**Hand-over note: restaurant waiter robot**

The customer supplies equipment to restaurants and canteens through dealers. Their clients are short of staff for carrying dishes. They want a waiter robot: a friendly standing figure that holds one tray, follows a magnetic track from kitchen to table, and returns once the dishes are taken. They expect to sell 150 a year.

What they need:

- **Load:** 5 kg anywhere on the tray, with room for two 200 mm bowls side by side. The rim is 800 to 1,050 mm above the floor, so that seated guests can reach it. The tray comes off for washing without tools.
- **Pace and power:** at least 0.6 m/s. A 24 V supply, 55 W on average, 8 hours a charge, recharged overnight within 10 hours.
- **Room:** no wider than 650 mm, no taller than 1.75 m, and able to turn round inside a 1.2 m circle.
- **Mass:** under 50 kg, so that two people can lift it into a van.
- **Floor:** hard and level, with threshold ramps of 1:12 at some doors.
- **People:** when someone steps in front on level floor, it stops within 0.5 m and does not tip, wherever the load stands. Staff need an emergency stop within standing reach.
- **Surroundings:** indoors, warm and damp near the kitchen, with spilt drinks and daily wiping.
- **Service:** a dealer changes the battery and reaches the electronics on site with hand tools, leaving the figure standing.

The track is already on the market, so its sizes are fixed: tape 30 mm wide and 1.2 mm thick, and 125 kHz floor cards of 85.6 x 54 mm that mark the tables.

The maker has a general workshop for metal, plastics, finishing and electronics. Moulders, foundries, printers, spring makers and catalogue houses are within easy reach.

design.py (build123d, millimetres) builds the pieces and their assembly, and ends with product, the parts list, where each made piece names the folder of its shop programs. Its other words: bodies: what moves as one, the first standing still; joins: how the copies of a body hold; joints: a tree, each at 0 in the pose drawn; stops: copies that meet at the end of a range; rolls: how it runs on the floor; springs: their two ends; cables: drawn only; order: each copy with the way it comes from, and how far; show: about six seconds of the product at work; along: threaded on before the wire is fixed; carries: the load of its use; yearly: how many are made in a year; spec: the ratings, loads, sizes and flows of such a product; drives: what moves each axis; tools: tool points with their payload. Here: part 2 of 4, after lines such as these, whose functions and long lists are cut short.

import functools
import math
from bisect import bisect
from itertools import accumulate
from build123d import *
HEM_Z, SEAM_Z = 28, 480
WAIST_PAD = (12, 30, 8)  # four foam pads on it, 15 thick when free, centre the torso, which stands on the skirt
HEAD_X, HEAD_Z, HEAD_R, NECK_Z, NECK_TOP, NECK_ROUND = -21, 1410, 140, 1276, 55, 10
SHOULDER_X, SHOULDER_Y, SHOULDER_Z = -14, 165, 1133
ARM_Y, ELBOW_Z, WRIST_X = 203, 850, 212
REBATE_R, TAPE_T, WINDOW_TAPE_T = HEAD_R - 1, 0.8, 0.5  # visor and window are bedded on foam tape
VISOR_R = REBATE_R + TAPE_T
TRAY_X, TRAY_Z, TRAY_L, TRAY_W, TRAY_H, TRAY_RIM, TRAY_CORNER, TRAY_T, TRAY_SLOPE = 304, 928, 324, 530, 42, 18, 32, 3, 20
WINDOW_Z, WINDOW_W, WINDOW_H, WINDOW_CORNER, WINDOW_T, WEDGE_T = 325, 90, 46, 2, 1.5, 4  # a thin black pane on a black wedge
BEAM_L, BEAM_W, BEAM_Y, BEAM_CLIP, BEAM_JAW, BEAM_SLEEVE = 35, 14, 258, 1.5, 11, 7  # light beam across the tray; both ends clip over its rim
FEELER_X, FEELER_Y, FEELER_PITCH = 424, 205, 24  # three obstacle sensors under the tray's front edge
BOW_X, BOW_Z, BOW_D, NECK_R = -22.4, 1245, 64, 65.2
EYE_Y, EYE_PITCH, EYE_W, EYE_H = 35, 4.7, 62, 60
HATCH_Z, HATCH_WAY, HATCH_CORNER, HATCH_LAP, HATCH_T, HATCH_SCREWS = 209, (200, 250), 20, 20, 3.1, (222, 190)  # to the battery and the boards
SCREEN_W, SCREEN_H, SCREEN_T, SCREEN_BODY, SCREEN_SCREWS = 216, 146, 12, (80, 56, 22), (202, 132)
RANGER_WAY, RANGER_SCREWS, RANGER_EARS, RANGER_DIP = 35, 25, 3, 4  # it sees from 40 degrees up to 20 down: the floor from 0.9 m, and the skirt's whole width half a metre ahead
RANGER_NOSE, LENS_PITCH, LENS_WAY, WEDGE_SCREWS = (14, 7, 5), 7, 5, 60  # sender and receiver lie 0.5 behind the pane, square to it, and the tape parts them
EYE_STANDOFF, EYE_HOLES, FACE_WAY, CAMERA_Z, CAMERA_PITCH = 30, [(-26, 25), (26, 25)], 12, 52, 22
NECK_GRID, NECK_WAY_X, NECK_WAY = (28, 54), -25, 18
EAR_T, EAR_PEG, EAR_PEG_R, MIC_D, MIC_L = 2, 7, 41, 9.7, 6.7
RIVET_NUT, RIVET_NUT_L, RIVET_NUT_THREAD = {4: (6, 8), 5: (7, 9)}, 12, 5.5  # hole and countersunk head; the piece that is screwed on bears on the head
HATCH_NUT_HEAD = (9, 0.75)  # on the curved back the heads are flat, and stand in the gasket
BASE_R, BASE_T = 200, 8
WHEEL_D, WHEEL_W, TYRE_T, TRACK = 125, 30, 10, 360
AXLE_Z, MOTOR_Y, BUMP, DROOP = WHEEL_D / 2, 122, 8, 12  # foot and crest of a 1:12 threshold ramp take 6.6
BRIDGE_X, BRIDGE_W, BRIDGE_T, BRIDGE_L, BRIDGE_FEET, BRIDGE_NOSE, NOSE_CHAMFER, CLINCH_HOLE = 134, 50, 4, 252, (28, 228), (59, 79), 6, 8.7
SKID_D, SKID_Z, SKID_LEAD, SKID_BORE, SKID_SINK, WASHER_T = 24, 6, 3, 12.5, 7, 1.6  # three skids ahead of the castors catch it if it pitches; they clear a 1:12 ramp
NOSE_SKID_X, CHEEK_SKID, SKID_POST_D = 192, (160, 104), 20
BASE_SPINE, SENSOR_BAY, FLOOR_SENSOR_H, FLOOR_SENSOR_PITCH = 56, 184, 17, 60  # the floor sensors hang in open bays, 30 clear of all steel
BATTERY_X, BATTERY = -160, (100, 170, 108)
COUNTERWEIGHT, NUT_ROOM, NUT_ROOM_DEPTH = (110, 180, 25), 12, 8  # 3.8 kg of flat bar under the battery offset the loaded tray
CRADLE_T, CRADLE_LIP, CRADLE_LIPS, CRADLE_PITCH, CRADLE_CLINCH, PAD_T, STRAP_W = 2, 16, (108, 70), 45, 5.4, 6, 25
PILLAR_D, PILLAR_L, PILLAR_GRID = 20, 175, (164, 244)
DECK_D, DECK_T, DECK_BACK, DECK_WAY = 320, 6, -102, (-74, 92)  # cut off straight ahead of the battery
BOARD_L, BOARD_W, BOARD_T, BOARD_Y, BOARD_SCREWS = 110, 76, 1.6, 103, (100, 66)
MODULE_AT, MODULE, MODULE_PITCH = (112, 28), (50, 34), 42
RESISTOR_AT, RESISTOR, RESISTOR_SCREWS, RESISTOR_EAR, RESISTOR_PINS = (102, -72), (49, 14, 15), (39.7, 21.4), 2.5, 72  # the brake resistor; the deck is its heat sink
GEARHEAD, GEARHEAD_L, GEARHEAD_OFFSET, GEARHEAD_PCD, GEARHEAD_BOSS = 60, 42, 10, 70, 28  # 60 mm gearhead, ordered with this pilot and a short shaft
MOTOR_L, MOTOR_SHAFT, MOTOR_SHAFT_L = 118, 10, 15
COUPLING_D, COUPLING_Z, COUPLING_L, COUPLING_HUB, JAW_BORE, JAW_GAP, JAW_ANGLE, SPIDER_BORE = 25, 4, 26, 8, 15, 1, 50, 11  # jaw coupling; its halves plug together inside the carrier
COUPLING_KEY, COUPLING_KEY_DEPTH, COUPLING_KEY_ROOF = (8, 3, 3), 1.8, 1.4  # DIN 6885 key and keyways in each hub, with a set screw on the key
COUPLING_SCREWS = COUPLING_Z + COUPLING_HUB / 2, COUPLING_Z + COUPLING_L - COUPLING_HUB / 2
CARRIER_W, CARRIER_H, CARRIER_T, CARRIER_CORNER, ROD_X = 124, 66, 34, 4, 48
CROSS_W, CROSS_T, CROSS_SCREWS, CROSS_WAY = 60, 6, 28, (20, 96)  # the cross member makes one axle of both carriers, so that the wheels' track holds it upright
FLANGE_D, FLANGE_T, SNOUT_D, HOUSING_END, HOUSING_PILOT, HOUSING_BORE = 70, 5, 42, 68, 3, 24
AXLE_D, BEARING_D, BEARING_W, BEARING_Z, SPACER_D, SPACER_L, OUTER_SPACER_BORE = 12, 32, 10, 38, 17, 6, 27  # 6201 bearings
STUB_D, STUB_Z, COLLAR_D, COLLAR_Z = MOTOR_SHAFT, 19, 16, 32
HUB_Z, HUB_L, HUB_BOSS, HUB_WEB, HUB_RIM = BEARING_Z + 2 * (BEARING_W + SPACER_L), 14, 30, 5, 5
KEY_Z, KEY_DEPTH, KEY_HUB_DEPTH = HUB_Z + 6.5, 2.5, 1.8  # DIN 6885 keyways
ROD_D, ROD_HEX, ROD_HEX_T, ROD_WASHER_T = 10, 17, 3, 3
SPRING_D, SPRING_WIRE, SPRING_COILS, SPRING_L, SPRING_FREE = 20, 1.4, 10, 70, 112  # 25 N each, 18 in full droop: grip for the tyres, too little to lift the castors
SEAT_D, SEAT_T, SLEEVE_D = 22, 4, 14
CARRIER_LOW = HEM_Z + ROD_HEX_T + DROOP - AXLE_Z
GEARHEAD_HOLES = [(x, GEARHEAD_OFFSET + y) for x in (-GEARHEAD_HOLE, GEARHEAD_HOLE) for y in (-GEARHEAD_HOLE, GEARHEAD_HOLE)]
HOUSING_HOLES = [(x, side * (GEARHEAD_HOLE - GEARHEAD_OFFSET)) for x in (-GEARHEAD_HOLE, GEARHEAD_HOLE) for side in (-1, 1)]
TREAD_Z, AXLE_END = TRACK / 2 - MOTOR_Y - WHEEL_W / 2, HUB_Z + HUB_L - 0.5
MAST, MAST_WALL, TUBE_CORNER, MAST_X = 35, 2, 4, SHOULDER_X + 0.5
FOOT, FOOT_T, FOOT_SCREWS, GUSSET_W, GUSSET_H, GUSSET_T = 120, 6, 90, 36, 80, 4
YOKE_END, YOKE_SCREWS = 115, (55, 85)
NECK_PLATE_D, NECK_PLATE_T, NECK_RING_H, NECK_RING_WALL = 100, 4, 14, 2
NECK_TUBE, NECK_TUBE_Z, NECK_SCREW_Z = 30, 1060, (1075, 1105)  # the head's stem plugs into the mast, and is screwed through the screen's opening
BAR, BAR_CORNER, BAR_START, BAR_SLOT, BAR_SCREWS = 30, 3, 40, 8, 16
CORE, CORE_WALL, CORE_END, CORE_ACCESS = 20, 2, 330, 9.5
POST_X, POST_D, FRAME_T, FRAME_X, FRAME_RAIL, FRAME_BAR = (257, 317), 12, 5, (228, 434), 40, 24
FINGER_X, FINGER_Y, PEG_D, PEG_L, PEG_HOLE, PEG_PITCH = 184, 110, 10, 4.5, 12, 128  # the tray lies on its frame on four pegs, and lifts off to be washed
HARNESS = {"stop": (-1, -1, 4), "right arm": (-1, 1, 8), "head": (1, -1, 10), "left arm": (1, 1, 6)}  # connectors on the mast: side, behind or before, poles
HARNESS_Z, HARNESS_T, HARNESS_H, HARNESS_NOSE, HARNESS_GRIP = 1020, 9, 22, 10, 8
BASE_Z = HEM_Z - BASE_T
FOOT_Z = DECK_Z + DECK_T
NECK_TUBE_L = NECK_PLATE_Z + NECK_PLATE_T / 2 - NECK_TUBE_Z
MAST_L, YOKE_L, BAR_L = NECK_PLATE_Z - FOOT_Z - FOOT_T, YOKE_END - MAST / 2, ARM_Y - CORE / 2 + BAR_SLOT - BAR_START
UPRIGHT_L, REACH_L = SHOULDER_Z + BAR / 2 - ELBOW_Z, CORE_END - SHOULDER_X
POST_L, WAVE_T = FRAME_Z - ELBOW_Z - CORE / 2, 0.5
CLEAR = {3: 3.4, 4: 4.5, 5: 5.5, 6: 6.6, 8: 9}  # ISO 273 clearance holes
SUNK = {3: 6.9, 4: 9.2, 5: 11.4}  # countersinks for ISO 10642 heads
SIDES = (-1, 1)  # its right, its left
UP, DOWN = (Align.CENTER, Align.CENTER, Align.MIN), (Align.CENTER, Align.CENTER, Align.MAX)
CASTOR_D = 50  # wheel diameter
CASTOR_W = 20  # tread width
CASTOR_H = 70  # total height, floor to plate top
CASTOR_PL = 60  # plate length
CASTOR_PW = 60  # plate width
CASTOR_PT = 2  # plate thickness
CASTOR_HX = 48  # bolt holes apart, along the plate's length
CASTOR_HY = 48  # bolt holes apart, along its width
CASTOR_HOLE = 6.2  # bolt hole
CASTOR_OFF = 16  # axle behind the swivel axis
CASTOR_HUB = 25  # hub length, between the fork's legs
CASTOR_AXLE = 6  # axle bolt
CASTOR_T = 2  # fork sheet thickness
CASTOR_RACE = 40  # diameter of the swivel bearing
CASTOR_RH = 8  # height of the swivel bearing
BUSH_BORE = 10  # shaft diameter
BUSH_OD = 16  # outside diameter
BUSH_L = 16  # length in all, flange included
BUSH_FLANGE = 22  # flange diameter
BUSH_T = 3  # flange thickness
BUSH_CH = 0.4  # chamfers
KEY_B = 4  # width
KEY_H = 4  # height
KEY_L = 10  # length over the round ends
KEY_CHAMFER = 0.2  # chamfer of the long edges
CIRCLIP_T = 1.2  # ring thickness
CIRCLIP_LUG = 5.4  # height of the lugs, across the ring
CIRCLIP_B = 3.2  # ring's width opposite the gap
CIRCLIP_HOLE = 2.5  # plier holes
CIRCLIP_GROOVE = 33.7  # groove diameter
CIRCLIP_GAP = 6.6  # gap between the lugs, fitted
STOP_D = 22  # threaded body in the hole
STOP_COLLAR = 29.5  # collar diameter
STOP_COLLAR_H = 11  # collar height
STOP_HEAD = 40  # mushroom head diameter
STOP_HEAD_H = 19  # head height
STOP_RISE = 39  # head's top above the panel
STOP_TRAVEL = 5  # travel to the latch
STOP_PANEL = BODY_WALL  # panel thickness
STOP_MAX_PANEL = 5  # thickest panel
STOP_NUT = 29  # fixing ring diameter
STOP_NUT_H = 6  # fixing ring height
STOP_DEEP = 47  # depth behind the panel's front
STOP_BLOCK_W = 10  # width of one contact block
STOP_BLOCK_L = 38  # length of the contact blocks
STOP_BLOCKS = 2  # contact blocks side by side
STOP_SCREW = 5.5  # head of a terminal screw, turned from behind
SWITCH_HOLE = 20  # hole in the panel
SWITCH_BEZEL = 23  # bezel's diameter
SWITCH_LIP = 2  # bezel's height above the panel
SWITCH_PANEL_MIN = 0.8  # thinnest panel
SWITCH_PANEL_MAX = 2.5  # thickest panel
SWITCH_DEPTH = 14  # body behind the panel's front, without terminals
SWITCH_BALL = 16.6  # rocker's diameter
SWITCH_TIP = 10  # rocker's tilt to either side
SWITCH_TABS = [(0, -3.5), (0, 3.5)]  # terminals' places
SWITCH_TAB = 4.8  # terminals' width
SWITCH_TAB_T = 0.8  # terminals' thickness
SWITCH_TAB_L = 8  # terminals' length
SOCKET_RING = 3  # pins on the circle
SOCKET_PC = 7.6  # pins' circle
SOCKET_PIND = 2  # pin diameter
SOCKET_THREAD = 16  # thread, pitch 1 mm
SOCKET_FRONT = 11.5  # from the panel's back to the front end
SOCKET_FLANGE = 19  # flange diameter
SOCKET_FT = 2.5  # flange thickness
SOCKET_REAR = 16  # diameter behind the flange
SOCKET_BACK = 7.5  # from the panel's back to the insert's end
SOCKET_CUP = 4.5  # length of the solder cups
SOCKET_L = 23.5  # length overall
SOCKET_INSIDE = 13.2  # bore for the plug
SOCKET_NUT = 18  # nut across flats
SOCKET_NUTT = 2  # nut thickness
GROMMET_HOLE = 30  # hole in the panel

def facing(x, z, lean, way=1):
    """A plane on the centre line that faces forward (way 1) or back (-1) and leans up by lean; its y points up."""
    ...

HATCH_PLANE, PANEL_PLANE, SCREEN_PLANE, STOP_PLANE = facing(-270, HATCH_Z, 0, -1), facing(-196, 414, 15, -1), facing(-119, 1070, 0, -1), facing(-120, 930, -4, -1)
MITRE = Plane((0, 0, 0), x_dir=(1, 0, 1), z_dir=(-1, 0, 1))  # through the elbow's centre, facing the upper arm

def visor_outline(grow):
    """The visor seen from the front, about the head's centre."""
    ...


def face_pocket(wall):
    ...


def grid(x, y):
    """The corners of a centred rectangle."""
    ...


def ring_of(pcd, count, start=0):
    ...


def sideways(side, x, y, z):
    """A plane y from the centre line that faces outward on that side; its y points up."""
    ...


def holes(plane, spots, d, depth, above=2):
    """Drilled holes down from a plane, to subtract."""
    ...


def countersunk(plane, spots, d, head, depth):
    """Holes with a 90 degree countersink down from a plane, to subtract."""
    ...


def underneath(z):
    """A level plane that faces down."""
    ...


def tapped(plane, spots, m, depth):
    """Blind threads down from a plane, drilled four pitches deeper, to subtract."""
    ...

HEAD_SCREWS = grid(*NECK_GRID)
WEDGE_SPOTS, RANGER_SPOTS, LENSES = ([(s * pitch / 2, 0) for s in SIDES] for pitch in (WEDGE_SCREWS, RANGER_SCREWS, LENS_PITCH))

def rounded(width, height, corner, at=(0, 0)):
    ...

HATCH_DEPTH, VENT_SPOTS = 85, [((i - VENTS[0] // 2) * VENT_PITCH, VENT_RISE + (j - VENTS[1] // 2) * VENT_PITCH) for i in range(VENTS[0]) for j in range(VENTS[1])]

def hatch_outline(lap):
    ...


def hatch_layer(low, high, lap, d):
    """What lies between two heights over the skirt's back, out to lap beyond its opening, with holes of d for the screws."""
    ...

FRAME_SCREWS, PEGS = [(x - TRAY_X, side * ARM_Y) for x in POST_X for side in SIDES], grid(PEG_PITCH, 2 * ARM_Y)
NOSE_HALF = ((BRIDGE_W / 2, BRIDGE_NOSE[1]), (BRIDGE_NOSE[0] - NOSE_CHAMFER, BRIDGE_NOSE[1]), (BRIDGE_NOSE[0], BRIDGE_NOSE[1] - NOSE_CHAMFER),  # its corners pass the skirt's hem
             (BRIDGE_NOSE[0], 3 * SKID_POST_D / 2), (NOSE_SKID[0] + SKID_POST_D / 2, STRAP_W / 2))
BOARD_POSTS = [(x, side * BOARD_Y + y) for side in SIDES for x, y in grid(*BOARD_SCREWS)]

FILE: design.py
MODULE_POSTS = [(MODULE_AT[0] + s * MODULE_PITCH / 2, side * MODULE_AT[1]) for side in SIDES for s in SIDES]
RESISTOR_HOLES = [(s * RESISTOR_SCREWS[0] / 2, s * RESISTOR_SCREWS[1] / 2) for s in SIDES]
RESISTOR_POSTS = [(RESISTOR_AT[0] + x, RESISTOR_AT[1] + y) for x, y in RESISTOR_HOLES]
FOOT_BOLTS = [(MAST_X + x, y) for x, y in grid(FOOT_SCREWS, FOOT_SCREWS)]
DECK_WAYS = [(DECK_WAY[0], side * DECK_WAY[1]) for side in SIDES]


def make_deck():
    with BuildPart() as deck:
        with BuildSketch() as plan:
            Circle(DECK_D / 2)
            split(bisect_by=Plane.YZ.offset(DECK_BACK))
            fillet(plan.vertices().group_by(Axis.X)[0], 8)
            for spots, d in ((grid(*PILLAR_GRID), CLEAR[6]), (FOOT_BOLTS, CLEAR[8]), (BOARD_POSTS + MODULE_POSTS + RESISTOR_POSTS, 3), (DECK_WAYS, GROMMET_HOLE)):
                with Locations(spots):
                    Circle(d / 2, mode=Mode.SUBTRACT)
        extrude(amount=DECK_T)
    return deck.part


def make_mast_foot():
    with BuildPart() as foot:
        with BuildSketch():
            RectangleRounded(FOOT, FOOT, 12)
            with GridLocations(FOOT_SCREWS, FOOT_SCREWS, 2, 2):
                Circle(CLEAR[8] / 2, mode=Mode.SUBTRACT)
            Circle(6, mode=Mode.SUBTRACT)  # vents the mast
        extrude(amount=FOOT_T)
    return foot.part


def make_gusset():
    with BuildPart() as gusset:
        with BuildSketch():
            Polygon((6, 0), (GUSSET_W, 0), (GUSSET_W, 6), (6, GUSSET_H), (0, GUSSET_H), (0, 6), align=None)
        extrude(amount=GUSSET_T)
    return gusset.part


def make_neck_plate():
    with BuildPart() as plate:
        with BuildSketch():
            Circle(NECK_PLATE_D / 2)
            with Locations(HEAD_SCREWS):
                Circle(CLEAR[5] / 2, mode=Mode.SUBTRACT)
            with Locations((SHOULDER_X - HEAD_X, 0)):
                RectangleRounded(NECK_TUBE + 0.2, NECK_TUBE + 0.2, TUBE_CORNER, mode=Mode.SUBTRACT)  # the stem is welded in from above, so that the plate seats on the mast
            with Locations((NECK_WAY_X, 0)):
                Circle(NECK_WAY / 2 + 1.5, mode=Mode.SUBTRACT)  # wider than in the head, which keeps the cables off its edge
        extrude(amount=NECK_PLATE_T)
    return plate.part


FEELERS = [(FEELER_X, k * FEELER_Y) for k in (-1, 0, 1)]
FEELER_SCREWS = [(x, y + s * FEELER_PITCH / 2) for x, y in FEELERS for s in SIDES]


def make_tray_frame():
    length, middle, inside = FRAME_X[1] - FRAME_X[0], sum(FRAME_X) / 2 - TRAY_X, 2 * ARM_Y - FRAME_RAIL
    with BuildPart() as frame:
        with BuildSketch():
            with Locations((middle, 0)):
                RectangleRounded(length, 2 * ARM_Y + FRAME_RAIL + 6, 10)
            with Locations([(FRAME_X[0] - TRAY_X, side * FINGER_Y) for side in SIDES]):
                SlotOverall(2 * (FRAME_X[0] - FINGER_X), FRAME_BAR)  # fingers under the tray's back
            with Locations((middle, 0)), GridLocations((length - FRAME_BAR) / 2, 0, 2, 1):
                RectangleRounded((length - 3 * FRAME_BAR) / 2, inside, 12, mode=Mode.SUBTRACT)
            for spots, d in ((PEGS, PEG_HOLE), ([(x - TRAY_X, y) for x, y in FEELER_SCREWS], 3)):
                with Locations(spots):
                    Circle(d / 2, mode=Mode.SUBTRACT)
        extrude(amount=FRAME_T)
        add(countersunk(Plane.XY.offset(FRAME_T), FRAME_SCREWS, CLEAR[5], SUNK[5], FRAME_T + 1), mode=Mode.SUBTRACT)
    return frame.part


# ---- Tubes and bars, along Z
def box_tube(size, wall, start, end):
    with BuildPart() as tube:
        with BuildSketch(Plane.XY.offset(start)):
            RectangleRounded(size, size, TUBE_CORNER)
            RectangleRounded(size - 2 * wall, size - 2 * wall, TUBE_CORNER - wall, mode=Mode.SUBTRACT)
        extrude(amount=end - start)
    return tube.part


MAST_HOLES, STEM_HOLES = ([(0, z - foot) for z in NECK_SCREW_Z] for foot in (FOOT_Z + FOOT_T, NECK_TUBE_Z))


def make_mast():
    with BuildPart() as mast:
        add(box_tube(MAST, MAST_WALL, 0, MAST_L))
        add(holes(facing(-MAST / 2, 0, 0, -1), MAST_HOLES, CLEAR[6], 4), mode=Mode.SUBTRACT)
    return mast.part


def make_neck_stem():
    with BuildPart() as stem:
        add(box_tube(NECK_TUBE, MAST_WALL, 0, NECK_TUBE_L))
        add(countersunk(facing(-NECK_TUBE / 2, 0, 0, -1), STEM_HOLES, *RIVET_NUT[5], 4), mode=Mode.SUBTRACT)
    return stem.part


def make_neck_ring():
    with BuildPart() as ring:
        Cylinder(NECK_PLATE_D / 2, NECK_RING_H, align=UP)
        Hole(NECK_PLATE_D / 2 - NECK_RING_WALL)
    return ring.part


def make_yoke_tube():
    with BuildPart() as yoke:
        add(box_tube(MAST, MAST_WALL, 0, YOKE_L))
        add(holes(Plane.YZ.offset(MAST / 2), [(0, y - MAST / 2) for y in YOKE_SCREWS], CLEAR[6], 4), mode=Mode.SUBTRACT)
    return yoke.part


def make_shoulder_bar():
    with BuildPart() as bar:
        extrude(rounded(BAR, BAR, BAR_CORNER), amount=BAR_L)
        chamfer(bar.edges().group_by(Axis.Z)[0], 1)  # lead-in to the yoke
        with Locations((0, 0, BAR_L)):
            Box(CORE + 0.2, 2 * BAR, BAR_SLOT, align=DOWN, mode=Mode.SUBTRACT)  # seat of the arm's core
        add(tapped(Plane.XY.offset(BAR_L - BAR_SLOT), [(0, s * BAR_SCREWS / 2) for s in SIDES], 5, 16), mode=Mode.SUBTRACT)
        add(tapped(Plane.YZ.offset(BAR / 2), [(0, y - BAR_START) for y in YOKE_SCREWS], 6, 16), mode=Mode.SUBTRACT)
    return bar.part


CORE_SCREWS = [SHOULDER_Z - ELBOW_Z + s * BAR_SCREWS / 2 for s in SIDES]


def core_upright(side):
    with BuildPart() as core:
        add(box_tube(CORE, CORE_WALL, -CORE, UPRIGHT_L))
        split(bisect_by=MITRE)
        for way, d in ((side, CORE_ACCESS), (-side, CLEAR[5])):  # the screws pass the outer wall and bear on the inner
            add(holes(sideways(way, 0, CORE / 2, 0), [(0, z) for z in CORE_SCREWS], d, 4), mode=Mode.SUBTRACT)
    return core.part


def make_right_arm_core():
    return core_upright(-1)


def make_left_arm_core():
    with BuildPart() as core:
        mirror(core_upright(-1), about=Plane.XZ)
    return core.part


def make_forearm_core():
    with BuildPart() as core:
        add(box_tube(CORE, CORE_WALL, -CORE, REACH_L))
        split(bisect_by=MITRE)
        add(countersunk(Plane.YZ.offset(CORE / 2), [(0, x - SHOULDER_X) for x in POST_X], *RIVET_NUT[5], 4), mode=Mode.SUBTRACT)
    return core.part


# ---- Turned and milled pieces
def turned(*points):
    """A solid of revolution about Z from radius and height."""
    with BuildPart() as piece:
        with BuildSketch(Plane.XZ):
            Polygon(*points, align=None)
        revolve(axis=Axis.Z)
    return piece.part


def sleeve(outside, bore, length, edge=0.4):
    with BuildPart() as piece:
        Cylinder(outside / 2, length, align=UP)
        chamfer(piece.edges().filter_by(GeomType.CIRCLE), edge)
        Hole(bore / 2)
    return piece.part


def tapped_rod(d, length, depth):
    with BuildPart() as rod:
        Cylinder(d / 2, length, align=UP)
        chamfer(rod.edges().filter_by(GeomType.CIRCLE), 0.5)
        add(tapped(Plane.XY.offset(length), [(0, 0)], 6, depth) + tapped(Plane((0, 0, 0), z_dir=(0, 0, -1)), [(0, 0)], 6, depth), mode=Mode.SUBTRACT)
    return rod.part


CROSS_Z = AXLE_Z + CARRIER_LOW + CARRIER_H
SPRING_Z = CROSS_Z + BUSH_T
ROD_L, ROD_FIT, THREAD_DEPTH = SPRING_Z + SPRING_L - HEM_Z, ROD_D - 0.08, 15
ROD_SPIGOT, ROD_SPIGOT_L = ROD_D - 0.03, BASE_T - 1
SEAT_L, SEAT_BORE, SPACER_BORE = SPRING_L - BUMP, ROD_D + 0.2, AXLE_D + 0.1
OUTER_SPACER_D, OUTER_SPACER_L = BEARING_D - 0.2, SPACER_L - 0.1
SKID_H, SKID_POST_L = BASE_Z - SKID_Z, CASTOR_H - BASE_Z
ROD_SHANK = [(ROD_FIT / 2 - 0.5, ROD_L), (ROD_FIT / 2, ROD_L - 0.5), (ROD_FIT / 2, ROD_HEX_T)]
ROD_FOOT = [(ROD_SPIGOT / 2 - 0.5, -ROD_SPIGOT_L), (ROD_SPIGOT / 2, 0.5 - ROD_SPIGOT_L), (ROD_SPIGOT / 2, 0)]
SKID_OUTSIDE = [(SKID_D / 2 - SKID_LEAD, SKID_H), (SKID_D / 2, SKID_H - SKID_LEAD), (SKID_D / 2, 0)]
PEG_OUTSIDE = [(PEG_D / 2 - 1, PEG_L), (PEG_D / 2, PEG_L - 1), (PEG_D / 2, 0)]


def make_pillar():
    return tapped_rod(PILLAR_D, PILLAR_L, THREAD_DEPTH)


def make_guide_rod():  # its spigot sets it in the base; its hexagon stands it square, takes a spanner and ends the wheel's droop
    with BuildPart() as rod:
        add(turned((0, -ROD_SPIGOT_L), *ROD_FOOT, *ROD_SHANK[::-1], (0, ROD_L)))
        with BuildSketch():
            RegularPolygon(ROD_HEX / 2, 6, major_radius=False)
        extrude(amount=ROD_HEX_T)
        add(tapped(Plane.XY.offset(ROD_L), [(0, 0)], 6, THREAD_DEPTH) + tapped(underneath(-ROD_SPIGOT_L), [(0, 0)], 6, THREAD_DEPTH), mode=Mode.SUBTRACT)
    return rod.part


def make_skid_post():
    return tapped_rod(SKID_POST_D, SKID_POST_L, THREAD_DEPTH)


def make_skid():
    return turned(*SKID_OUTSIDE, (CLEAR[6] / 2, 0), (CLEAR[6] / 2, SKID_H - SKID_SINK), (SKID_BORE / 2, SKID_H - SKID_SINK), (SKID_BORE / 2, SKID_H))


def make_tray_peg():
    return turned(*PEG_OUTSIDE, (0, 0), (0, PEG_L))


def make_outer_spacer():
    return sleeve(OUTER_SPACER_D, OUTER_SPACER_BORE, OUTER_SPACER_L, 0.3)


def make_tray_post():
    return sleeve(POST_D, CLEAR[5], POST_L)


def make_bearing_spacer():
    return sleeve(SPACER_D, SPACER_BORE, SPACER_L, 0.3)


SEAT_OUTSIDE = [(SEAT_D / 2, 0), (SEAT_D / 2, SEAT_T), (SLEEVE_D / 2, SEAT_T), (SLEEVE_D / 2, SEAT_T + SEAT_L - 0.5), (SLEEVE_D / 2 - 0.5, SEAT_T + SEAT_L)]


def make_spring_seat():  # its sleeve guides the spring and ends the wheel's upward travel
    return turned(*SEAT_OUTSIDE, (SEAT_BORE / 2, SEAT_T + SEAT_L), (SEAT_BORE / 2, SEAT_T), (CLEAR[6] / 2, SEAT_T), (CLEAR[6] / 2, 0))


def make_spring():
    with BuildPart() as spring:
        Cylinder(SPRING_D / 2, SPRING_L, align=UP)
        Hole(SPRING_D / 2 - SPRING_WIRE)
    return spring.part


CARRIER_TOP = Plane((0, CARRIER_LOW + CARRIER_H, 0), x_dir=(1, 0, 0), z_dir=(0, 1, 0))  # its y runs against the axle
CARRIER_THREAD, CROSS_THREAD = 11, 12
CROSS_HOLES = [(s * CROSS_SCREWS / 2, -CARRIER_T / 2) for s in SIDES]


def make_wheel_carrier():
    with BuildPart() as carrier:
        extrude(rounded(CARRIER_W, CARRIER_H, CARRIER_CORNER, (0, CARRIER_LOW + CARRIER_H / 2)), amount=CARRIER_T)
        Hole(GEARHEAD_BOSS / 2)  # one bore centres gearhead and bearing housing
        chamfer(carrier.edges().filter_by(GeomType.CIRCLE).filter_by(lambda e: abs(e.radius - GEARHEAD_BOSS / 2) < 0.01), 0.5)
        add(holes(CARRIER_TOP, [(s * ROD_X, -CARRIER_T / 2) for s in SIDES], BUSH_OD, CARRIER_H + 1), mode=Mode.SUBTRACT)
        add(tapped(CARRIER_TOP, CROSS_HOLES, 6, CROSS_THREAD), mode=Mode.SUBTRACT)
        add(tapped(Plane.XY.offset(CARRIER_T), HOUSING_HOLES, 4, CARRIER_THREAD), mode=Mode.SUBTRACT)
        add(tapped(Plane((0, 0, 0), x_dir=(-1, 0, 0), z_dir=(0, 0, -1)), GEARHEAD_HOLES, 4, CARRIER_THREAD), mode=Mode.SUBTRACT)
    return carrier.part


PILOT_R, GROOVE_Z, GROOVE_W = GEARHEAD_BOSS / 2 - 0.02, BEARING_Z + 2 * BEARING_W + SPACER_L + 0.1, 1.3
HOUSING_NOSE = [(SNOUT_D / 2 - 0.5, HOUSING_END), (SNOUT_D / 2, HOUSING_END - 0.5), (SNOUT_D / 2, CARRIER_T + FLANGE_T), (FLANGE_D / 2 - 0.5, CARRIER_T + FLANGE_T), (FLANGE_D / 2, CARRIER_T + FLANGE_T - 0.5)]
HOUSING_BACK = [(PILOT_R - 0.5, CARRIER_T - HOUSING_PILOT), (PILOT_R, CARRIER_T - HOUSING_PILOT + 0.5), (PILOT_R, CARRIER_T), (FLANGE_D / 2 - 0.5, CARRIER_T), (FLANGE_D / 2, CARRIER_T + 0.5)]
SEAT_R = BEARING_D / 2 + 0.01  # H7: the outer rings slide in by hand, and only the turning inner rings are tight
HOUSING_INSIDE = [(BEARING_D / 2 + 0.5, HOUSING_END), (SEAT_R, HOUSING_END - 0.5), (SEAT_R, BEARING_Z), (HOUSING_BORE / 2, BEARING_Z), (HOUSING_BORE / 2, CARRIER_T - HOUSING_PILOT)]


def make_bearing_housing():
    with BuildPart() as housing:
        add(turned(*HOUSING_BACK, *HOUSING_NOSE[::-1], *HOUSING_INSIDE))
        with Locations((0, 0, GROOVE_Z)):
            Cylinder(CIRCLIP_GROOVE / 2, GROOVE_W, align=UP, mode=Mode.SUBTRACT)  # DIN 472 groove
        with Locations(HOUSING_HOLES):
            Hole(CLEAR[4] / 2)
    return housing.part


JOURNAL_D, JOURNAL_END, WHEEL_SEAT_D = AXLE_D + 0.01, HUB_Z - SPACER_L + 1, AXLE_D - 0.02  # ground: m5 under the bearings, a slip fit under the hub
AXLE_NOSE = [(WHEEL_SEAT_D / 2 - 0.5, AXLE_END), (WHEEL_SEAT_D / 2, AXLE_END - 0.5), (WHEEL_SEAT_D / 2, JOURNAL_END + 1), (JOURNAL_D / 2, JOURNAL_END),
             (JOURNAL_D / 2, BEARING_Z), (COLLAR_D / 2, BEARING_Z)]
AXLE_TAIL = [(STUB_D / 2 - 0.52, STUB_Z), (STUB_D / 2 - 0.02, STUB_Z + 0.5), (STUB_D / 2 - 0.02, COLLAR_Z), (COLLAR_D / 2, COLLAR_Z)]
AXLE_THREAD = 10


def key_seat(d, depth, z):
    """The floor of a keyway on top of a shaft along Z; its x runs along the shaft."""
    return Plane((0, d / 2 - depth, z), x_dir=(0, 0, 1), z_dir=(0, 1, 0))


WHEEL_KEY_SEAT = key_seat(AXLE_D, KEY_DEPTH, KEY_Z)
COUPLING_KEY_SEATS = [key_seat(STUB_D, COUPLING_KEY_DEPTH, z) for z in COUPLING_SCREWS]


def make_axle():
    with BuildPart() as axle:
        add(turned((0, STUB_Z), *AXLE_TAIL, *AXLE_NOSE[::-1], (0, AXLE_END)))
        add(tapped(Plane.XY.offset(AXLE_END), [(0, 0)], 5, AXLE_THREAD), mode=Mode.SUBTRACT)
        for seat, size in ((WHEEL_KEY_SEAT, (KEY_L, KEY_B)), (COUPLING_KEY_SEATS[1], COUPLING_KEY[:2])):
            with BuildSketch(seat):
                SlotOverall(*size)
            extrude(amount=KEY_H, mode=Mode.SUBTRACT)
    return axle.part


RIM_R, HUB_BORE = WHEEL_D / 2 - TYRE_T, AXLE_D
HUB_FACE = [(HUB_BOSS / 2 - 1, HUB_Z + HUB_L), (HUB_BOSS / 2, HUB_Z + HUB_L - 1), (HUB_BOSS / 2, HUB_Z + HUB_WEB + 3), (HUB_BOSS / 2 + 3, HUB_Z + HUB_WEB),
            (RIM_R + 1.5, HUB_Z + HUB_WEB), (RIM_R + 2, HUB_Z + HUB_WEB - 0.5)]
HUB_TREAD = [(RIM_R - 1, TREAD_Z), (RIM_R, TREAD_Z + 1), (RIM_R, TREAD_Z + WHEEL_W), (RIM_R + 2, TREAD_Z + WHEEL_W)]
HUB_INSIDE = [(RIM_R - HUB_RIM + 0.5, TREAD_Z), (RIM_R - HUB_RIM, TREAD_Z + 0.5), (RIM_R - HUB_RIM, HUB_Z - 2), (RIM_R - HUB_RIM - 2, HUB_Z), (HUB_BORE / 2 + 0.5, HUB_Z), (HUB_BORE / 2, HUB_Z + 0.5)]


def make_wheel_hub():  # dished, so that the tread runs over the bearings
    with BuildPart() as hub:
        add(turned(*HUB_TREAD, *HUB_FACE[::-1], (HUB_BORE / 2, HUB_Z + HUB_L), *HUB_INSIDE[::-1]))
        with Locations((0, 0, HUB_Z - 1)):
            Box(KEY_B, AXLE_D / 2 + KEY_HUB_DEPTH, HUB_L + 2, align=(Align.CENTER, Align.MIN, Align.MIN), mode=Mode.SUBTRACT)
    return hub.part


def make_tyre():
    with BuildPart() as tyre:
        Cylinder(WHEEL_D / 2, WHEEL_W, align=UP)
        fillet(tyre.edges().filter_by(GeomType.CIRCLE), 5)
        Hole(RIM_R)
    return tyre.part


# ---- Circuit boards, bare
def bare_board(length, width, spots):
    with BuildPart() as board:
        with BuildSketch():
            RectangleRounded(length, width, 3)
            with Locations(spots):
                Circle(1.6, mode=Mode.SUBTRACT)
        extrude(amount=BOARD_T)
    return board.part


def make_drive_board():
    return bare_board(BOARD_L, BOARD_W, grid(*BOARD_SCREWS))


def make_control_board():
    return bare_board(BOARD_L, BOARD_W, grid(*BOARD_SCREWS))


def make_eye_board():
    return bare_board(EYE_W, EYE_H, EYE_HOLES)


# ---- Bought parts, to their outside sizes
def hex_socket(top, across, depth):
    return Solid.extrude(Face(Wire.make_polygon([(x, y, top) for x, y in ring_of(across / math.cos(math.radians(30)), 6)])), (0, 0, -depth))


def make_screw(kind, m, length):
    """ISO 4762 cap, ISO 7380 button, ISO 10642 countersunk or ISO 4026 set screw."""
    r, tip = m / 2, 0.12 * m
    cap, button, rise = {3: 5.5, 4: 7, 5: 8.5, 6: 10, 8: 13}[m] / 2, {3: 5.7, 4: 7.6, 5: 9.5, 6: 10.5, 8: 14}[m] / 2, 0.55 * m
    head = {"ISO4762": [(r, 0), (cap, 0), (cap, 0.9 * m), (cap - 0.1 * m, m), (0, m)],
            "ISO7380": [(r, 0), (button, 0), (button, 0.15 * rise), (0.9 * button, 0.4 * rise), (0.68 * button, 0.76 * rise), (0.42 * button, rise), (0, rise)],
            "ISO10642": [(r, -0.62 * m), (1.12 * m, 0), (0, 0)], "ISO4026": [(r, 0), (0, 0)]}[kind]
    with BuildPart() as screw:
        add(turned((0, -length), (r - tip, -length), (r, tip - length), *head))
        add(hex_socket(head[-1][1], (0.8 if kind == "ISO4762" else 0.5 if kind == "ISO4026" else 0.62) * m, 0.4 * m), mode=Mode.SUBTRACT)
    return screw.part


def make_ring(outside, bore, length, align=UP):
    with BuildPart() as ring:
        Cylinder(outside / 2, length, align=align)
        Hole(bore / 2)
    return ring.part


def make_nut(m, across, height, collar=0):
    with BuildPart() as nut:
        add(hex_socket(height, across, height))
        if collar:
            Cylinder(across / 2 - 0.3, height + collar, align=UP)
        Hole(m / 2)
    return nut.part


def make_clinch_nut(m, hole, body, height):
    return turned((m / 2, -0.9), (hole / 2, -0.9), (hole / 2, 0), (body / 2, 0), (body / 2, height), (m / 2, height))


MOTOR_OUTLET, ENCODER_OUTLET = (0, GEARHEAD_OFFSET + 34, -92), (0, GEARHEAD_OFFSET + 26, -112)


def make_gearmotor():
    with BuildPart() as motor:
        extrude(rounded(GEARHEAD, GEARHEAD, 5, (0, GEARHEAD_OFFSET)), amount=-GEARHEAD_L)
        with Locations((0, GEARHEAD_OFFSET)):
            Cylinder(GEARHEAD / 2 - 0.5, MOTOR_L - 12, align=DOWN)
            Cylinder(22, MOTOR_L, align=DOWN)  # encoder cap
        Cylinder(GEARHEAD_BOSS / 2 - 0.02, 3, align=UP)
        for outlet, size in ((MOTOR_OUTLET, (12, 8, 10)), (ENCODER_OUTLET, (10, 8, 5))):
            with Locations(outlet):
                Box(*size, align=(Align.CENTER, Align.MAX, Align.CENTER))  # lead sockets, unlike
        with Locations(GEARHEAD_HOLES):
            Hole(CLEAR[4] / 2)
        Cylinder(MOTOR_SHAFT / 2 + 0.05, 20, mode=Mode.SUBTRACT)
    return motor.part


def make_motor_shaft():
    with BuildPart() as shaft:
        with Locations((0, 0, MOTOR_SHAFT_L)):
            Cylinder(MOTOR_SHAFT / 2, MOTOR_SHAFT_L + 9.9, align=DOWN)
        with BuildSketch(COUPLING_KEY_SEATS[0]):
            SlotOverall(*COUPLING_KEY[:2])
        extrude(amount=COUPLING_KEY[2], mode=Mode.SUBTRACT)
    return shaft.part


def jaws(*turns):
    """Jaws of the coupling from its end, at these angles."""
    with BuildSketch() as section:
        for turn in turns:
            Polygon((0, 0), *(ring_of(2 * COUPLING_D, 1, turn + side * JAW_ANGLE / 2)[0] for side in SIDES), align=None)
        Circle(COUPLING_D / 2, mode=Mode.INTERSECT)
        Circle(JAW_BORE / 2, mode=Mode.SUBTRACT)
    return section.sketch


JAW_L = COUPLING_L - 2 * COUPLING_HUB - JAW_GAP


def make_coupling_hub():
    """From its back; the keyway lies on +Y."""
    with BuildPart() as hub:
        Cylinder(COUPLING_D / 2, COUPLING_HUB, align=UP)
        extrude(Plane.XY.offset(COUPLING_HUB) * jaws(45, 225), amount=JAW_L)
        Hole(STUB_D / 2)
        Box(COUPLING_KEY[1], STUB_D / 2 + COUPLING_KEY_ROOF, COUPLING_HUB, align=(Align.CENTER, Align.MIN, Align.MIN), mode=Mode.SUBTRACT)
        add(holes(key_seat(COUPLING_D, 0, COUPLING_HUB / 2), [(0, 0)], 4, COUPLING_D / 2), mode=Mode.SUBTRACT)
    return hub.part


def make_spider():
    with BuildPart() as spider:
        with BuildSketch():
            Circle(COUPLING_D / 2 - 0.2)
            Circle(SPIDER_BORE / 2, mode=Mode.SUBTRACT)
            add(jaws(45, 135, 225, 315), mode=Mode.SUBTRACT)
        extrude(amount=JAW_L - JAW_GAP)
        with PolarLocations((COUPLING_D + JAW_BORE) / 4, 4), Locations((0, 0, -JAW_GAP)):
            Cylinder(1, JAW_L + JAW_GAP, align=UP)  # pips keep the hubs apart
    return spider.part


BATTERY_SOCKETS = [(-BATTERY[0] / 2 - 6, side * 40, 85) for side in SIDES]  # load and charge, behind the hatch


def make_battery():
    with BuildPart() as battery:
        Box(*BATTERY, align=UP)
        fillet(battery.edges(), 4)
        for spot, size in zip(BATTERY_SOCKETS, ((16, 8), (10, 5))):  # XT60 and XT30
            with Locations(spot):
                Box(8, *size, align=(Align.MIN, Align.CENTER, Align.CENTER))
    return battery.part

def make_strap():
    """Round the battery, its cradle, the counterweight and the bridge under them."""
    top, side, edge, low = CRADLE_T + PAD_T + BATTERY[2], BATTERY[0] / 2, COUNTERWEIGHT[0] / 2, -COUNTERWEIGHT[2]
    front, back = (x - BRIDGE_X - BATTERY_X for x in (BRIDGE_W / 2, -NOSE_HALF[-1][0]))
    flank = [(edge, low), (edge, CRADLE_LIP), (side, top)]
    with BuildPart() as strap:
        with BuildSketch(Plane.XZ):
            inside = Polygon((back, low - BRIDGE_T), (front, low - BRIDGE_T), *flank, *[(-x, z) for x, z in flank[::-1]], align=None)
            offset(amount=1.5)
            add(inside, mode=Mode.SUBTRACT)
        extrude(amount=STRAP_W / 2, both=True)
    return strap.part


def make_floor_sensor(length):
    with BuildPart() as sensor:
        extrude(rounded(26, length, 3), amount=-FLOOR_SENSOR_H)
        add(holes(Plane.XY, [(0, s * FLOOR_SENSOR_PITCH / 2) for s in SIDES], 3, 8), mode=Mode.SUBTRACT)
    return sensor.part


RANGER_T = 12


def make_ranger():
    with BuildPart() as ranger:
        with BuildSketch():
            SlotOverall(RANGER_SCREWS + 8, 14)
        extrude(amount=-RANGER_EARS)
        extrude(rounded(RANGER_SCREWS - 7, 14, 2), amount=-RANGER_T)
        extrude(rounded(*RANGER_NOSE[:2], 1), amount=RANGER_NOSE[2])
        add(holes(Plane.XY.offset(RANGER_NOSE[2]), LENSES, 3, 0.2), mode=Mode.SUBTRACT)  # sender and receiver
        with Locations(RANGER_SPOTS):
            Hole(CLEAR[3] / 2)
    return ranger.part


def make_beam_sensor(side):
    """On the tray's rim; a spring clip reaches round the edge."""
    edge, web, under = BEAM_W / 2, BEAM_W / 2 + 0.5, -TRAY_T - BEAM_CLIP
    with BuildPart() as sensor:
        Box(BEAM_L, BEAM_W, BEAM_W, align=UP)
        fillet(sensor.edges().filter_by(lambda e: e.center().Z > 1), 1.5)
        with BuildSketch(Plane.YZ):
            Polygon(*[(side * y, z) for y, z in ((edge, 4), (edge, 1), (web, 1), (web, -TRAY_T), (edge - BEAM_JAW + 2, -TRAY_T), (edge - BEAM_JAW, under), (web + BEAM_CLIP, under),
                                                  (web + BEAM_CLIP, 3))][::side], align=None)
        extrude(amount=BEAM_L / 2 - 2, both=True)
        with Locations(Plane((-BEAM_L / 2, 0, BEAM_W / 2), z_dir=(-1, 0, 0))):
            Cone(3.5, 2.2, BEAM_SLEEVE, align=UP)  # strain relief
        add([h for way in SIDES for h in holes(sideways(way, 0, BEAM_W / 2, BEAM_W / 2 + 1), [(0, 0)], 6, 0.6)], mode=Mode.SUBTRACT)  # lens and trimmer
    return sensor.part


def make_feeler():
    with BuildPart() as sensor:
        extrude(rounded(18, FEELER_PITCH + 9, 2), amount=-12)
        add(holes(Plane.YZ.offset(9), [(-5, -6), (5, -6)], 6, 1), mode=Mode.SUBTRACT)  # lenses
        with GridLocations(0, FEELER_PITCH, 1, 2):
            Hole(CLEAR[3] / 2)
    return sensor.part


def make_screen():
    with BuildPart() as screen:
        extrude(rounded(SCREEN_W, SCREEN_H, 10), amount=SCREEN_T)
        chamfer(screen.edges().group_by(Axis.Z)[-1], 1)
        extrude(rounded(*SCREEN_BODY[:2], 10), amount=-SCREEN_BODY[2])
        extrude(Plane.XY.offset(SCREEN_T) * rounded(176, 110, 2), amount=-1.5, mode=Mode.SUBTRACT)
        with Locations(grid(*SCREEN_SCREWS)):
            Hole(CLEAR[5] / 2)
    return screen.part


def make_screen_glass():
    with BuildPart() as glass:
        extrude(Plane.XY.offset(SCREEN_T - 0.3) * rounded(173, 107, 2), amount=-1.2)
    return glass.part


def make_camera():
    with BuildPart() as camera:
        extrude(rounded(CAMERA_PITCH + 8, 24, 2), amount=8)
        Cylinder(7, 24, align=UP)
        add(holes(Plane((0, 0, 0), x_dir=(1, 0, 0), z_dir=(0, 0, -1)), [(s * CAMERA_PITCH / 2, 0) for s in SIDES], 3, 7), mode=Mode.SUBTRACT)
    return camera.part


def make_rivet_nut(m, flat=None):
    """With a countersunk head, or a flat one of that diameter and height."""
    (hole, sunk), end, neck = RIVET_NUT[m], -RIVET_NUT_L, m / 2 + 0.3
    head = [(neck, flat[1]), (flat[0] / 2, flat[1]), (flat[0] / 2, 0), (hole / 2, 0)] if flat else [(neck, 0), (sunk / 2, 0), (hole / 2, (hole - sunk) / 2)]
    return turned(*head, (hole / 2, end + 0.4), (hole / 2 - 0.4, end), (m / 2, end), (m / 2, end + RIVET_NUT_THREAD), (neck, end + RIVET_NUT_THREAD))


def make_brake_resistor():
    with BuildPart() as resistor:
        Box(*RESISTOR, align=UP)
        chamfer(resistor.edges().filter_by(Axis.X).group_by(Axis.Z)[-1], 3)
        with Locations(RESISTOR_HOLES):
            Box(RESISTOR[0] - RESISTOR_SCREWS[0], 8, RESISTOR_EAR, align=UP)
            Hole(CLEAR[3] / 2)
        with Locations((0, 0, RESISTOR[2] / 2)):
            Cylinder(1.25, RESISTOR_PINS, rotation=(0, 90, 0))  # solder pins
    return resistor.part


def harness_width(name):
    return 3 * HARNESS[name][2] / 2 + 4


def make_harness_socket(name):
    with BuildPart() as socket:
        Box(harness_width(name), HARNESS_T, HARNESS_H, align=UP)
        with Locations((0, 0, HARNESS_H)):
            Box(harness_width(name) - 2, HARNESS_T - 2, HARNESS_NOSE, align=DOWN, mode=Mode.SUBTRACT)
        with Locations((0, HARNESS_T / 2, HARNESS_H - 2)):
            Box(3, 1.2, 2, align=(Align.CENTER, Align.MIN, Align.CENTER))  # the latch's catch
    return socket.part


def make_harness_plug(name):
    with BuildPart() as plug:
        Box(harness_width(name), HARNESS_T, HARNESS_GRIP, align=UP)
        Box(harness_width(name) - 2.2, HARNESS_T - 2.2, HARNESS_NOSE - 0.5, align=DOWN)
        with BuildSketch(Plane(Pos(0, HARNESS_T / 2) * Plane.YZ.location)):
            Polygon((0, 1), (1.3, 1), (1.3, -3.1), (0.6, -3.1), (1.6, -5.5), (2.3, -5.5), (2.3, 7), (1.3, 7), (1.3, 3), (0, 3), align=None)  # latch
        extrude(amount=2, both=True)
    return plug.part


def make_waist_pad():
    with BuildPart() as pad:
        Box(*WAIST_PAD, align=(Align.MIN, Align.CENTER, Align.MAX))
    return pad.part


def make_visor_tape():
    with BuildPart() as tape:
        Sphere(VISOR_R, rotation=(0, 0, 180))
        Sphere(REBATE_R, rotation=(0, 0, 180), mode=Mode.SUBTRACT)
        with BuildSketch(Plane.YZ.offset(20)):
            add(visor_outline(0))
        extrude(amount=HEAD_R, mode=Mode.INTERSECT)
        add(face_pocket(0), mode=Mode.SUBTRACT)
    return tape.part


def make_window_tape():  # the web between its two holes keeps the sender's light from the receiver
    with BuildPart() as tape:
        with BuildSketch():
            RectangleRounded(WINDOW_W, WINDOW_H, WINDOW_CORNER)
            with Locations(LENSES):
                Circle(LENS_WAY / 2, mode=Mode.SUBTRACT)
        extrude(amount=WINDOW_TAPE_T)
    return tape.part


def make_hatch_gasket():
    with BuildPart() as gasket:
        add(hatch_layer(0, TAPE_T, HATCH_LAP - 1, HATCH_NUT_HEAD[0] + 0.5))
        extrude(HATCH_PLANE * hatch_outline(1), amount=-HATCH_DEPTH, mode=Mode.SUBTRACT)
    return gasket.part


def make_microphone():
    return turned((0, 0), (MIC_D / 2 - 0.4, 0), (MIC_D / 2, -0.4), (MIC_D / 2, -MIC_L), (0, -MIC_L))


def make_module(chip):
    with BuildPart() as module:
        add(bare_board(*MODULE, [(s * MODULE_PITCH / 2, 0) for s in SIDES]))
        with Locations((0, 0, BOARD_T)):
            Box(*chip, align=UP)
            with GridLocations(0, MODULE[1] - 8, 1, 2):
                Box(26, 6, 7, align=UP)  # keyed sockets
    return module.part


def make_fuse_holder():
    with BuildPart() as holder:
        add(turned((0, 9), (5.5, 9), (6, 2), (7.5, 2), (7.5, 0), (6, 0), (6, -12), (5, -12), (5, -26), (0, -26)))
        with Locations((0, -3, -26), (0, 3, -26)):
            Box(4.8, 0.8, 7, align=DOWN)  # tabs
    return holder.part


def make_cable_tie(behind, beside, corner):
    """Round the mast, and what lies behind it and on each side."""
    with BuildPart() as tie:
        with BuildSketch():
            with Locations((-behind / 2, 0)):
                RectangleRounded(MAST + behind + 2.4, MAST + 2 * beside + 2.4, corner + 1.2)
                RectangleRounded(MAST + behind, MAST + 2 * beside, corner, mode=Mode.SUBTRACT)
            with Locations((MAST / 2 + 3.5, 0)):
                Rectangle(5, 7)
        extrude(amount=4.8)
    return tie.part


def make_neck_band():
    with BuildPart() as band:
        Cylinder(NECK_R + 0.8, 3.5)
        Hole(NECK_R)
        with Locations(Rot(0, 0, 25) * Pos(-NECK_R - 0.3, 0, 0)):
            Box(42, 0.8, 3, align=(Align.MAX, Align.CENTER, Align.CENTER))  # its loose end
    return band.part


def make_bow():
    """A pull bow of ribbon, on the front of its band."""
    knot = facing(NECK_R + 10, 0, 15)
    with BuildPart() as bow:
        with Locations(Plane.YZ.offset(NECK_R + 0.8)):
            Cylinder(9, 20, align=UP)
        for count, length, tilt, start, lift in ((7, BOW_D / 2, 12, 90, 2), (4, 24, 42, 45, 9)):
            for k in range(count):
                with BuildSketch(Plane(knot.location * Rot(0, 0, start + 360 * k / count) * Pos(0, 0, lift) * Rot(0, -tilt, 0) * Rot(90, 0, 0))):
                    with Locations((length / 2 + 2.5, 0)):
                        SlotOverall(length - 3, 9)
                        SlotOverall(length - 4.4, 7.6, mode=Mode.SUBTRACT)
                extrude(amount=6.5, both=True)
        for side in SIDES:
            with BuildSketch(Plane(knot.location * Pos(0, 0, 3 + side) * Rot(0, 0, 26 * side) * Rot(-26, 0, 0))):
                Polygon((-5, 0), (-6, -58), (0, -48), (6, -58), (5, 0), align=None)  # swallow tails
            extrude(amount=0.7)
    return bow.part


def make_castor_plate():
    with BuildPart() as plate:
        with Locations((0, 0, -CASTOR_PT / 2)):
            Box(CASTOR_PL, CASTOR_PW, CASTOR_PT)
        fillet(plate.edges().filter_by(Axis.Z), 2.5 * CASTOR_PT)
        with GridLocations(CASTOR_HX, CASTOR_HY, 2, 2):
            Hole(CASTOR_HOLE / 2)
        with Locations((0, 0, -CASTOR_PT)):  # upper ball race
            Cone(0.36 * CASTOR_RACE, 0.46 * CASTOR_RACE, 0.45 * CASTOR_RH, rotation=(180, 0, 0), align=UP)
        floor = CASTOR_PT + CASTOR_RH + CASTOR_T
        with Locations((0, 0, -CASTOR_PT)):  # king pin, riveted under the fork
            Cylinder(CASTOR_AXLE / 2 + 1, floor + 0.2 - CASTOR_PT, align=DOWN)
        with Locations((0, 0, -floor - 0.2)):
            Cone(0.8 * CASTOR_AXLE + 1, 0.6 * CASTOR_AXLE, 0.3 * CASTOR_AXLE, rotation=(180, 0, 0), align=UP)
        Cylinder(0.8 * CASTOR_AXLE, CASTOR_PT, mode=Mode.SUBTRACT)  # the pin's head lies sunk in the plate
    return plate.part


def make_castor_fork():
    top, axle = -CASTOR_PT - CASTOR_RH, CASTOR_D / 2 - CASTOR_H
    with BuildPart() as fork:
        with BuildSketch(Plane.YZ):  # bent sheet: a crown and two legs
            with Locations((0, top - CASTOR_H)):
                RectangleRounded(CASTOR_HUB + 2 * CASTOR_T, 2 * CASTOR_H, 2.5 * CASTOR_T)
                RectangleRounded(CASTOR_HUB, 2 * CASTOR_H - 2 * CASTOR_T, 1.5 * CASTOR_T, mode=Mode.SUBTRACT)
        extrude(amount=2 * CASTOR_D, both=True)
        with BuildSketch(Plane.XZ):  # outline from the side
            with Locations((-CASTOR_OFF, axle)):
                Circle(1.3 * CASTOR_AXLE)
            with Locations((0, top - CASTOR_RH / 2)):
                Rectangle(CASTOR_RACE, CASTOR_RH)
            make_hull()
        extrude(amount=CASTOR_D, both=True, mode=Mode.INTERSECT)
        with Locations((0, 0, top)):  # lower ball race
            Cone(CASTOR_RACE / 2, 0.46 * CASTOR_RACE, 0.5 * CASTOR_RH, align=UP)
        with Locations((0, 0, top)):
            Cylinder(CASTOR_AXLE / 2 + 1.1, 3 * CASTOR_RH, mode=Mode.SUBTRACT)
        with Locations(Location((-CASTOR_OFF, 0, axle), (90, 0, 0))):
            Cylinder(CASTOR_AXLE / 2, CASTOR_HUB + 2 * CASTOR_T + 1.2 * CASTOR_AXLE)
        for side in (-1, 1):  # bolt head and nut
            with BuildSketch(Plane((-CASTOR_OFF, side * (CASTOR_HUB / 2 + CASTOR_T), axle), (1, 0, 0), (0, side, 0))):
                RegularPolygon(0.8 * CASTOR_AXLE, 6, major_radius=False)
            extrude(amount=0.55 * CASTOR_AXLE)
    return fork.part


def make_castor_wheel():
    with BuildPart() as wheel:
        with Locations(Location((-CASTOR_OFF, 0, CASTOR_D / 2 - CASTOR_H), (90, 0, 0))):
            Cylinder(CASTOR_D / 2, CASTOR_W)
        fillet(wheel.edges().filter_by(GeomType.CIRCLE), 0.16 * CASTOR_W)
        for side in (-1, 1):
            with Locations(Location((-CASTOR_OFF, side * CASTOR_W / 2, CASTOR_D / 2 - CASTOR_H), (90, 0, 0))):
                Cylinder(0.38 * CASTOR_D, 0.06 * CASTOR_W, mode=Mode.SUBTRACT)  # the rim lies in from the tread
                Cylinder(0.33 * CASTOR_D, 0.6 * CASTOR_W, mode=Mode.SUBTRACT)
        with Locations(Location((-CASTOR_OFF, 0, CASTOR_D / 2 - CASTOR_H), (90, 0, 0))):
            Cylinder(0.9 * CASTOR_AXLE + 2, CASTOR_HUB - 0.4)
            Cylinder(CASTOR_AXLE / 2 + 0.1, 2 * CASTOR_HUB, mode=Mode.SUBTRACT)
    return wheel.part


def make_bush():
    with BuildPart() as bush:
        with Locations((0, 0, BUSH_T - BUSH_L)):
            Cylinder(BUSH_OD / 2, BUSH_L, align=UP)
        Cylinder(BUSH_FLANGE / 2, BUSH_T, align=UP)
        Cylinder(BUSH_BORE / 2, 3 * BUSH_L, mode=Mode.SUBTRACT)
        rims = bush.edges().filter_by(GeomType.CIRCLE).group_by(Axis.Z)
        chamfer(rims[0] + rims[-1], BUSH_CH)
    return bush.part


def make_key(length, width, height):
    with BuildPart() as key:
        with BuildSketch():
            SlotOverall(length, width)
        extrude(amount=height)
        chamfer(key.faces().sort_by(Axis.Z)[0].edges() + key.faces().sort_by(Axis.Z)[-1].edges(), KEY_CHAMFER)
    return key.part


def make_circlip():
    outer = CIRCLIP_GROOVE / 2  # it presses on the groove's floor
    reach, across = outer - CIRCLIP_LUG + CIRCLIP_HOLE, CIRCLIP_GAP / 2 + CIRCLIP_HOLE  # a plier hole from the middle of the ring, and of the gap
    turn = math.asin(across / reach)
    with BuildPart() as ring:
        with BuildSketch() as flat:
            Circle(outer + CIRCLIP_B)
            with Locations((0, -0.2 * CIRCLIP_B)):
                Circle(outer - 0.8 * CIRCLIP_B, mode=Mode.SUBTRACT)  # off centre: the ring thins towards its lugs
            with Locations(Location((0, 0, 0), (0, 0, math.degrees(turn)))):
                with Locations((-CIRCLIP_GAP / 4, -outer)):
                    Rectangle(2 * CIRCLIP_HOLE + CIRCLIP_GAP / 2, 2 * CIRCLIP_LUG)
            mirror(about=Plane.YZ)
            Circle(outer, mode=Mode.INTERSECT)
            Rectangle(CIRCLIP_GAP, 2 * outer, align=(Align.CENTER, Align.MAX), mode=Mode.SUBTRACT)
            fillet(flat.vertices(), 0.2 * CIRCLIP_B)
            with Locations(*[(side * across, -reach * math.cos(turn)) for side in (-1, 1)]):
                Circle(CIRCLIP_HOLE / 2, mode=Mode.SUBTRACT)  # for the pliers
        extrude(amount=CIRCLIP_T)
    return ring.part


def make_stop_body():
    with BuildPart() as body:
        Cylinder(STOP_COLLAR / 2, STOP_COLLAR_H, align=UP)
        fillet(body.edges().group_by(Axis.Z)[-1], 1.2)
        Cylinder(STOP_D / 2, STOP_MAX_PANEL + STOP_NUT_H + 2, rotation=(180, 0, 0), align=UP)
        with Locations((0, 0, STOP_COLLAR_H)):
            Cylinder(0.41 * STOP_D + 0.15, 2 * STOP_TRAVEL + 2, mode=Mode.SUBTRACT)  # the head's stem slides here
    return body.part


def make_stop_head():
    with BuildPart() as head:
        with Locations((0, 0, STOP_RISE - STOP_HEAD_H / 2)):
            Cylinder(STOP_HEAD / 2, STOP_HEAD_H)
        fillet(head.edges().group_by(Axis.Z)[-1], 0.5 * STOP_HEAD_H)
        fillet(head.edges().group_by(Axis.Z)[0], 1.5)
        with Locations((0, 0, STOP_COLLAR_H - 0.8)):
            Cylinder(0.41 * STOP_D, STOP_RISE - STOP_COLLAR_H - 2, align=UP)
    return head.part


def make_stop_nut():
    with BuildPart() as nut:
        with Locations((0, 0, -STOP_PANEL - STOP_NUT_H / 2)):
            Cylinder(STOP_NUT / 2, STOP_NUT_H)
            with PolarLocations(STOP_NUT / 2, 12):
                Cylinder(0.05 * STOP_NUT, STOP_NUT_H, mode=Mode.SUBTRACT)
            Cylinder(STOP_D / 2, STOP_NUT_H, mode=Mode.SUBTRACT)
    return nut.part


def make_stop_contacts():
    top = -STOP_MAX_PANEL - STOP_NUT_H - 2
    with BuildPart() as contacts:
        with Locations((0, 0, top - 3)):
            Box(STOP_COLLAR, STOP_COLLAR, 6)  # coupling on the body's end
        fillet(contacts.edges().filter_by(Axis.Z), 2)
        with Locations((0, 0, (top - 6 - STOP_DEEP) / 2)):
            with GridLocations(STOP_BLOCK_W, 0, STOP_BLOCKS, 1):
                Box(STOP_BLOCK_W - 0.3, STOP_BLOCK_L, STOP_DEEP + top - 6)
        with GridLocations(STOP_BLOCK_W, STOP_BLOCK_L, STOP_BLOCKS, 2):
            with Locations((0, 0, 8 - STOP_DEEP)):
                Box(4.5, 12, 4.5, mode=Mode.SUBTRACT)  # the wire goes in at the block's end
        with GridLocations(STOP_BLOCK_W, STOP_BLOCK_L - 10, STOP_BLOCKS, 2):
            with Locations((0, 0, -STOP_DEEP)):
                Cylinder(STOP_SCREW / 2 + 0.5, 6, mode=Mode.SUBTRACT)
            with Locations((0, 0, 2.2 - STOP_DEEP)):
                Cylinder(STOP_SCREW / 2, 2.4)  # terminal screw, sunk
            with Locations((0, 0, 1 - STOP_DEEP)):
                Box(STOP_SCREW, 1, 1.6, mode=Mode.SUBTRACT)
    return contacts.part


def make_switch_body():
    r = SWITCH_HOLE / 2 - 0.15
    with BuildPart() as body:
        Cylinder(SWITCH_BEZEL / 2, SWITCH_LIP, align=UP)
        fillet(body.edges().group_by(Axis.Z)[-1], SWITCH_LIP / 2)
        Cylinder(r, SWITCH_DEPTH, align=DOWN)
        with BuildSketch(Plane.XZ):
            for s in (-1, 1):
                with BuildLine():
                    Polyline((s * (r - 1), -SWITCH_PANEL_MIN), (s * (r + 0.15), -SWITCH_PANEL_MIN), (s * (r + 0.9), -SWITCH_PANEL_MAX - 0.4), (s * (r - 0.2), -SWITCH_DEPTH + 1), (s * (r - 1), -SWITCH_DEPTH + 1), close=True)
                make_face()
        extrude(amount=2.5, both=True)  # sprung wings: their slope grips the hole's back edge at any panel thickness
        Sphere(SWITCH_BALL / 2 + 0.2, mode=Mode.SUBTRACT)  # the seat that the rocker tips in
        with Locations(*[(x, y, 0.5 - SWITCH_DEPTH) for x, y in SWITCH_TABS]):
            Box(SWITCH_TAB, SWITCH_TAB_T, SWITCH_TAB_L + 0.5, align=DOWN)
        with Locations(*[Location((x, y, 3 - SWITCH_DEPTH - SWITCH_TAB_L), (90, 0, 0)) for x, y in SWITCH_TABS]):
            Cylinder(SWITCH_TAB / 6, 2, mode=Mode.SUBTRACT)
    return body.part


def make_switch_rocker():
    r, up = SWITCH_BALL / 2, SWITCH_LIP - 0.2
    with BuildPart() as rocker:
        with Locations(Location((0, 0, 0), (SWITCH_TIP, 0, 0))):
            Sphere(r)  # a ball cut to a rocker, so that it tips in its seat without a gap
            with Locations((0, 0, -r / 2)):
                Box(2 * r, 2 * r, r, align=DOWN, mode=Mode.SUBTRACT)
            for side, align in ((1, Align.MIN), (-1, Align.MAX)):
                with Locations(Location((0, 0, up), (side * SWITCH_TIP, 0, 0))):
                    Box(3 * r, 3 * r, 2 * r, align=(Align.CENTER, align, Align.MIN), mode=Mode.SUBTRACT)
            with Locations(Location((0, 0, up), (SWITCH_TIP, 0, 0))):
                with Locations((0, r / 2, 0)):
                    Box(r / 12, r / 3, 0.4, mode=Mode.SUBTRACT)  # I
            with Locations(Location((0, 0, up), (-SWITCH_TIP, 0, 0))):
                with Locations((0, -r / 2, 0)):
                    Torus(r / 6, r / 24, mode=Mode.SUBTRACT)  # O
    return rocker.part


def make_socket_shell():
    with BuildPart() as shell:
        with BuildSketch(Plane.XY.offset(-SOCKET_BACK)):
            Circle(SOCKET_REAR / 2)
        extrude(amount=SOCKET_BACK)
        with BuildSketch(Plane.XY.offset(-SOCKET_FT)):
            Circle(SOCKET_FLANGE / 2)
        extrude(amount=SOCKET_FT)
        with BuildSketch():
            Circle(SOCKET_THREAD / 2)
        extrude(amount=SOCKET_FRONT)
        chamfer(shell.faces().sort_by(Axis.Z)[-1].edges(), 0.4)
        Cylinder(SOCKET_INSIDE / 2, 3 * SOCKET_L, mode=Mode.SUBTRACT)
        with Locations((0, SOCKET_INSIDE / 2, 0)):  # the slot for the plug's key
            Box(2.2, 1.2, SOCKET_FRONT + 1, align=UP, mode=Mode.SUBTRACT)
    return shell.part


def make_socket_insert():
    with BuildPart() as insert:
        with Locations((0, 0, -SOCKET_BACK)):
            Cylinder(SOCKET_INSIDE / 2, SOCKET_BACK + 1, align=UP)
        with PolarLocations(SOCKET_PC / 2, SOCKET_RING, start_angle=90 + 180 / SOCKET_RING):
            Cylinder(SOCKET_PIND / 2, 3 * SOCKET_L, mode=Mode.SUBTRACT)
    return insert.part


def make_socket_pins():
    with BuildPart() as pins:
        with BuildSketch(Plane.XY.offset(-SOCKET_BACK - SOCKET_CUP)) as ends:
            with PolarLocations(SOCKET_PC / 2, SOCKET_RING, start_angle=90 + 180 / SOCKET_RING):
                Circle(SOCKET_PIND / 2)
        extrude(amount=SOCKET_L - 2)
        chamfer(pins.faces().group_by(Axis.Z)[-1].edges(), 0.2 * SOCKET_PIND)
        with BuildSketch(Plane.XY.offset(-SOCKET_BACK - SOCKET_CUP)):  # hollow ends for the solder
            with PolarLocations(SOCKET_PC / 2, SOCKET_RING, start_angle=90 + 180 / SOCKET_RING):
                Circle(0.32 * SOCKET_PIND)
        extrude(amount=SOCKET_CUP - 0.5, mode=Mode.SUBTRACT)
    return pins.part


def make_socket_nut():
    with BuildPart() as nut:
        with BuildSketch(Plane.XY.offset(2)):
            RegularPolygon(SOCKET_NUT / 2, 6, major_radius=False)
            Circle(SOCKET_THREAD / 2 + 0.04, mode=Mode.SUBTRACT)
        extrude(amount=SOCKET_NUTT)
    return nut.part
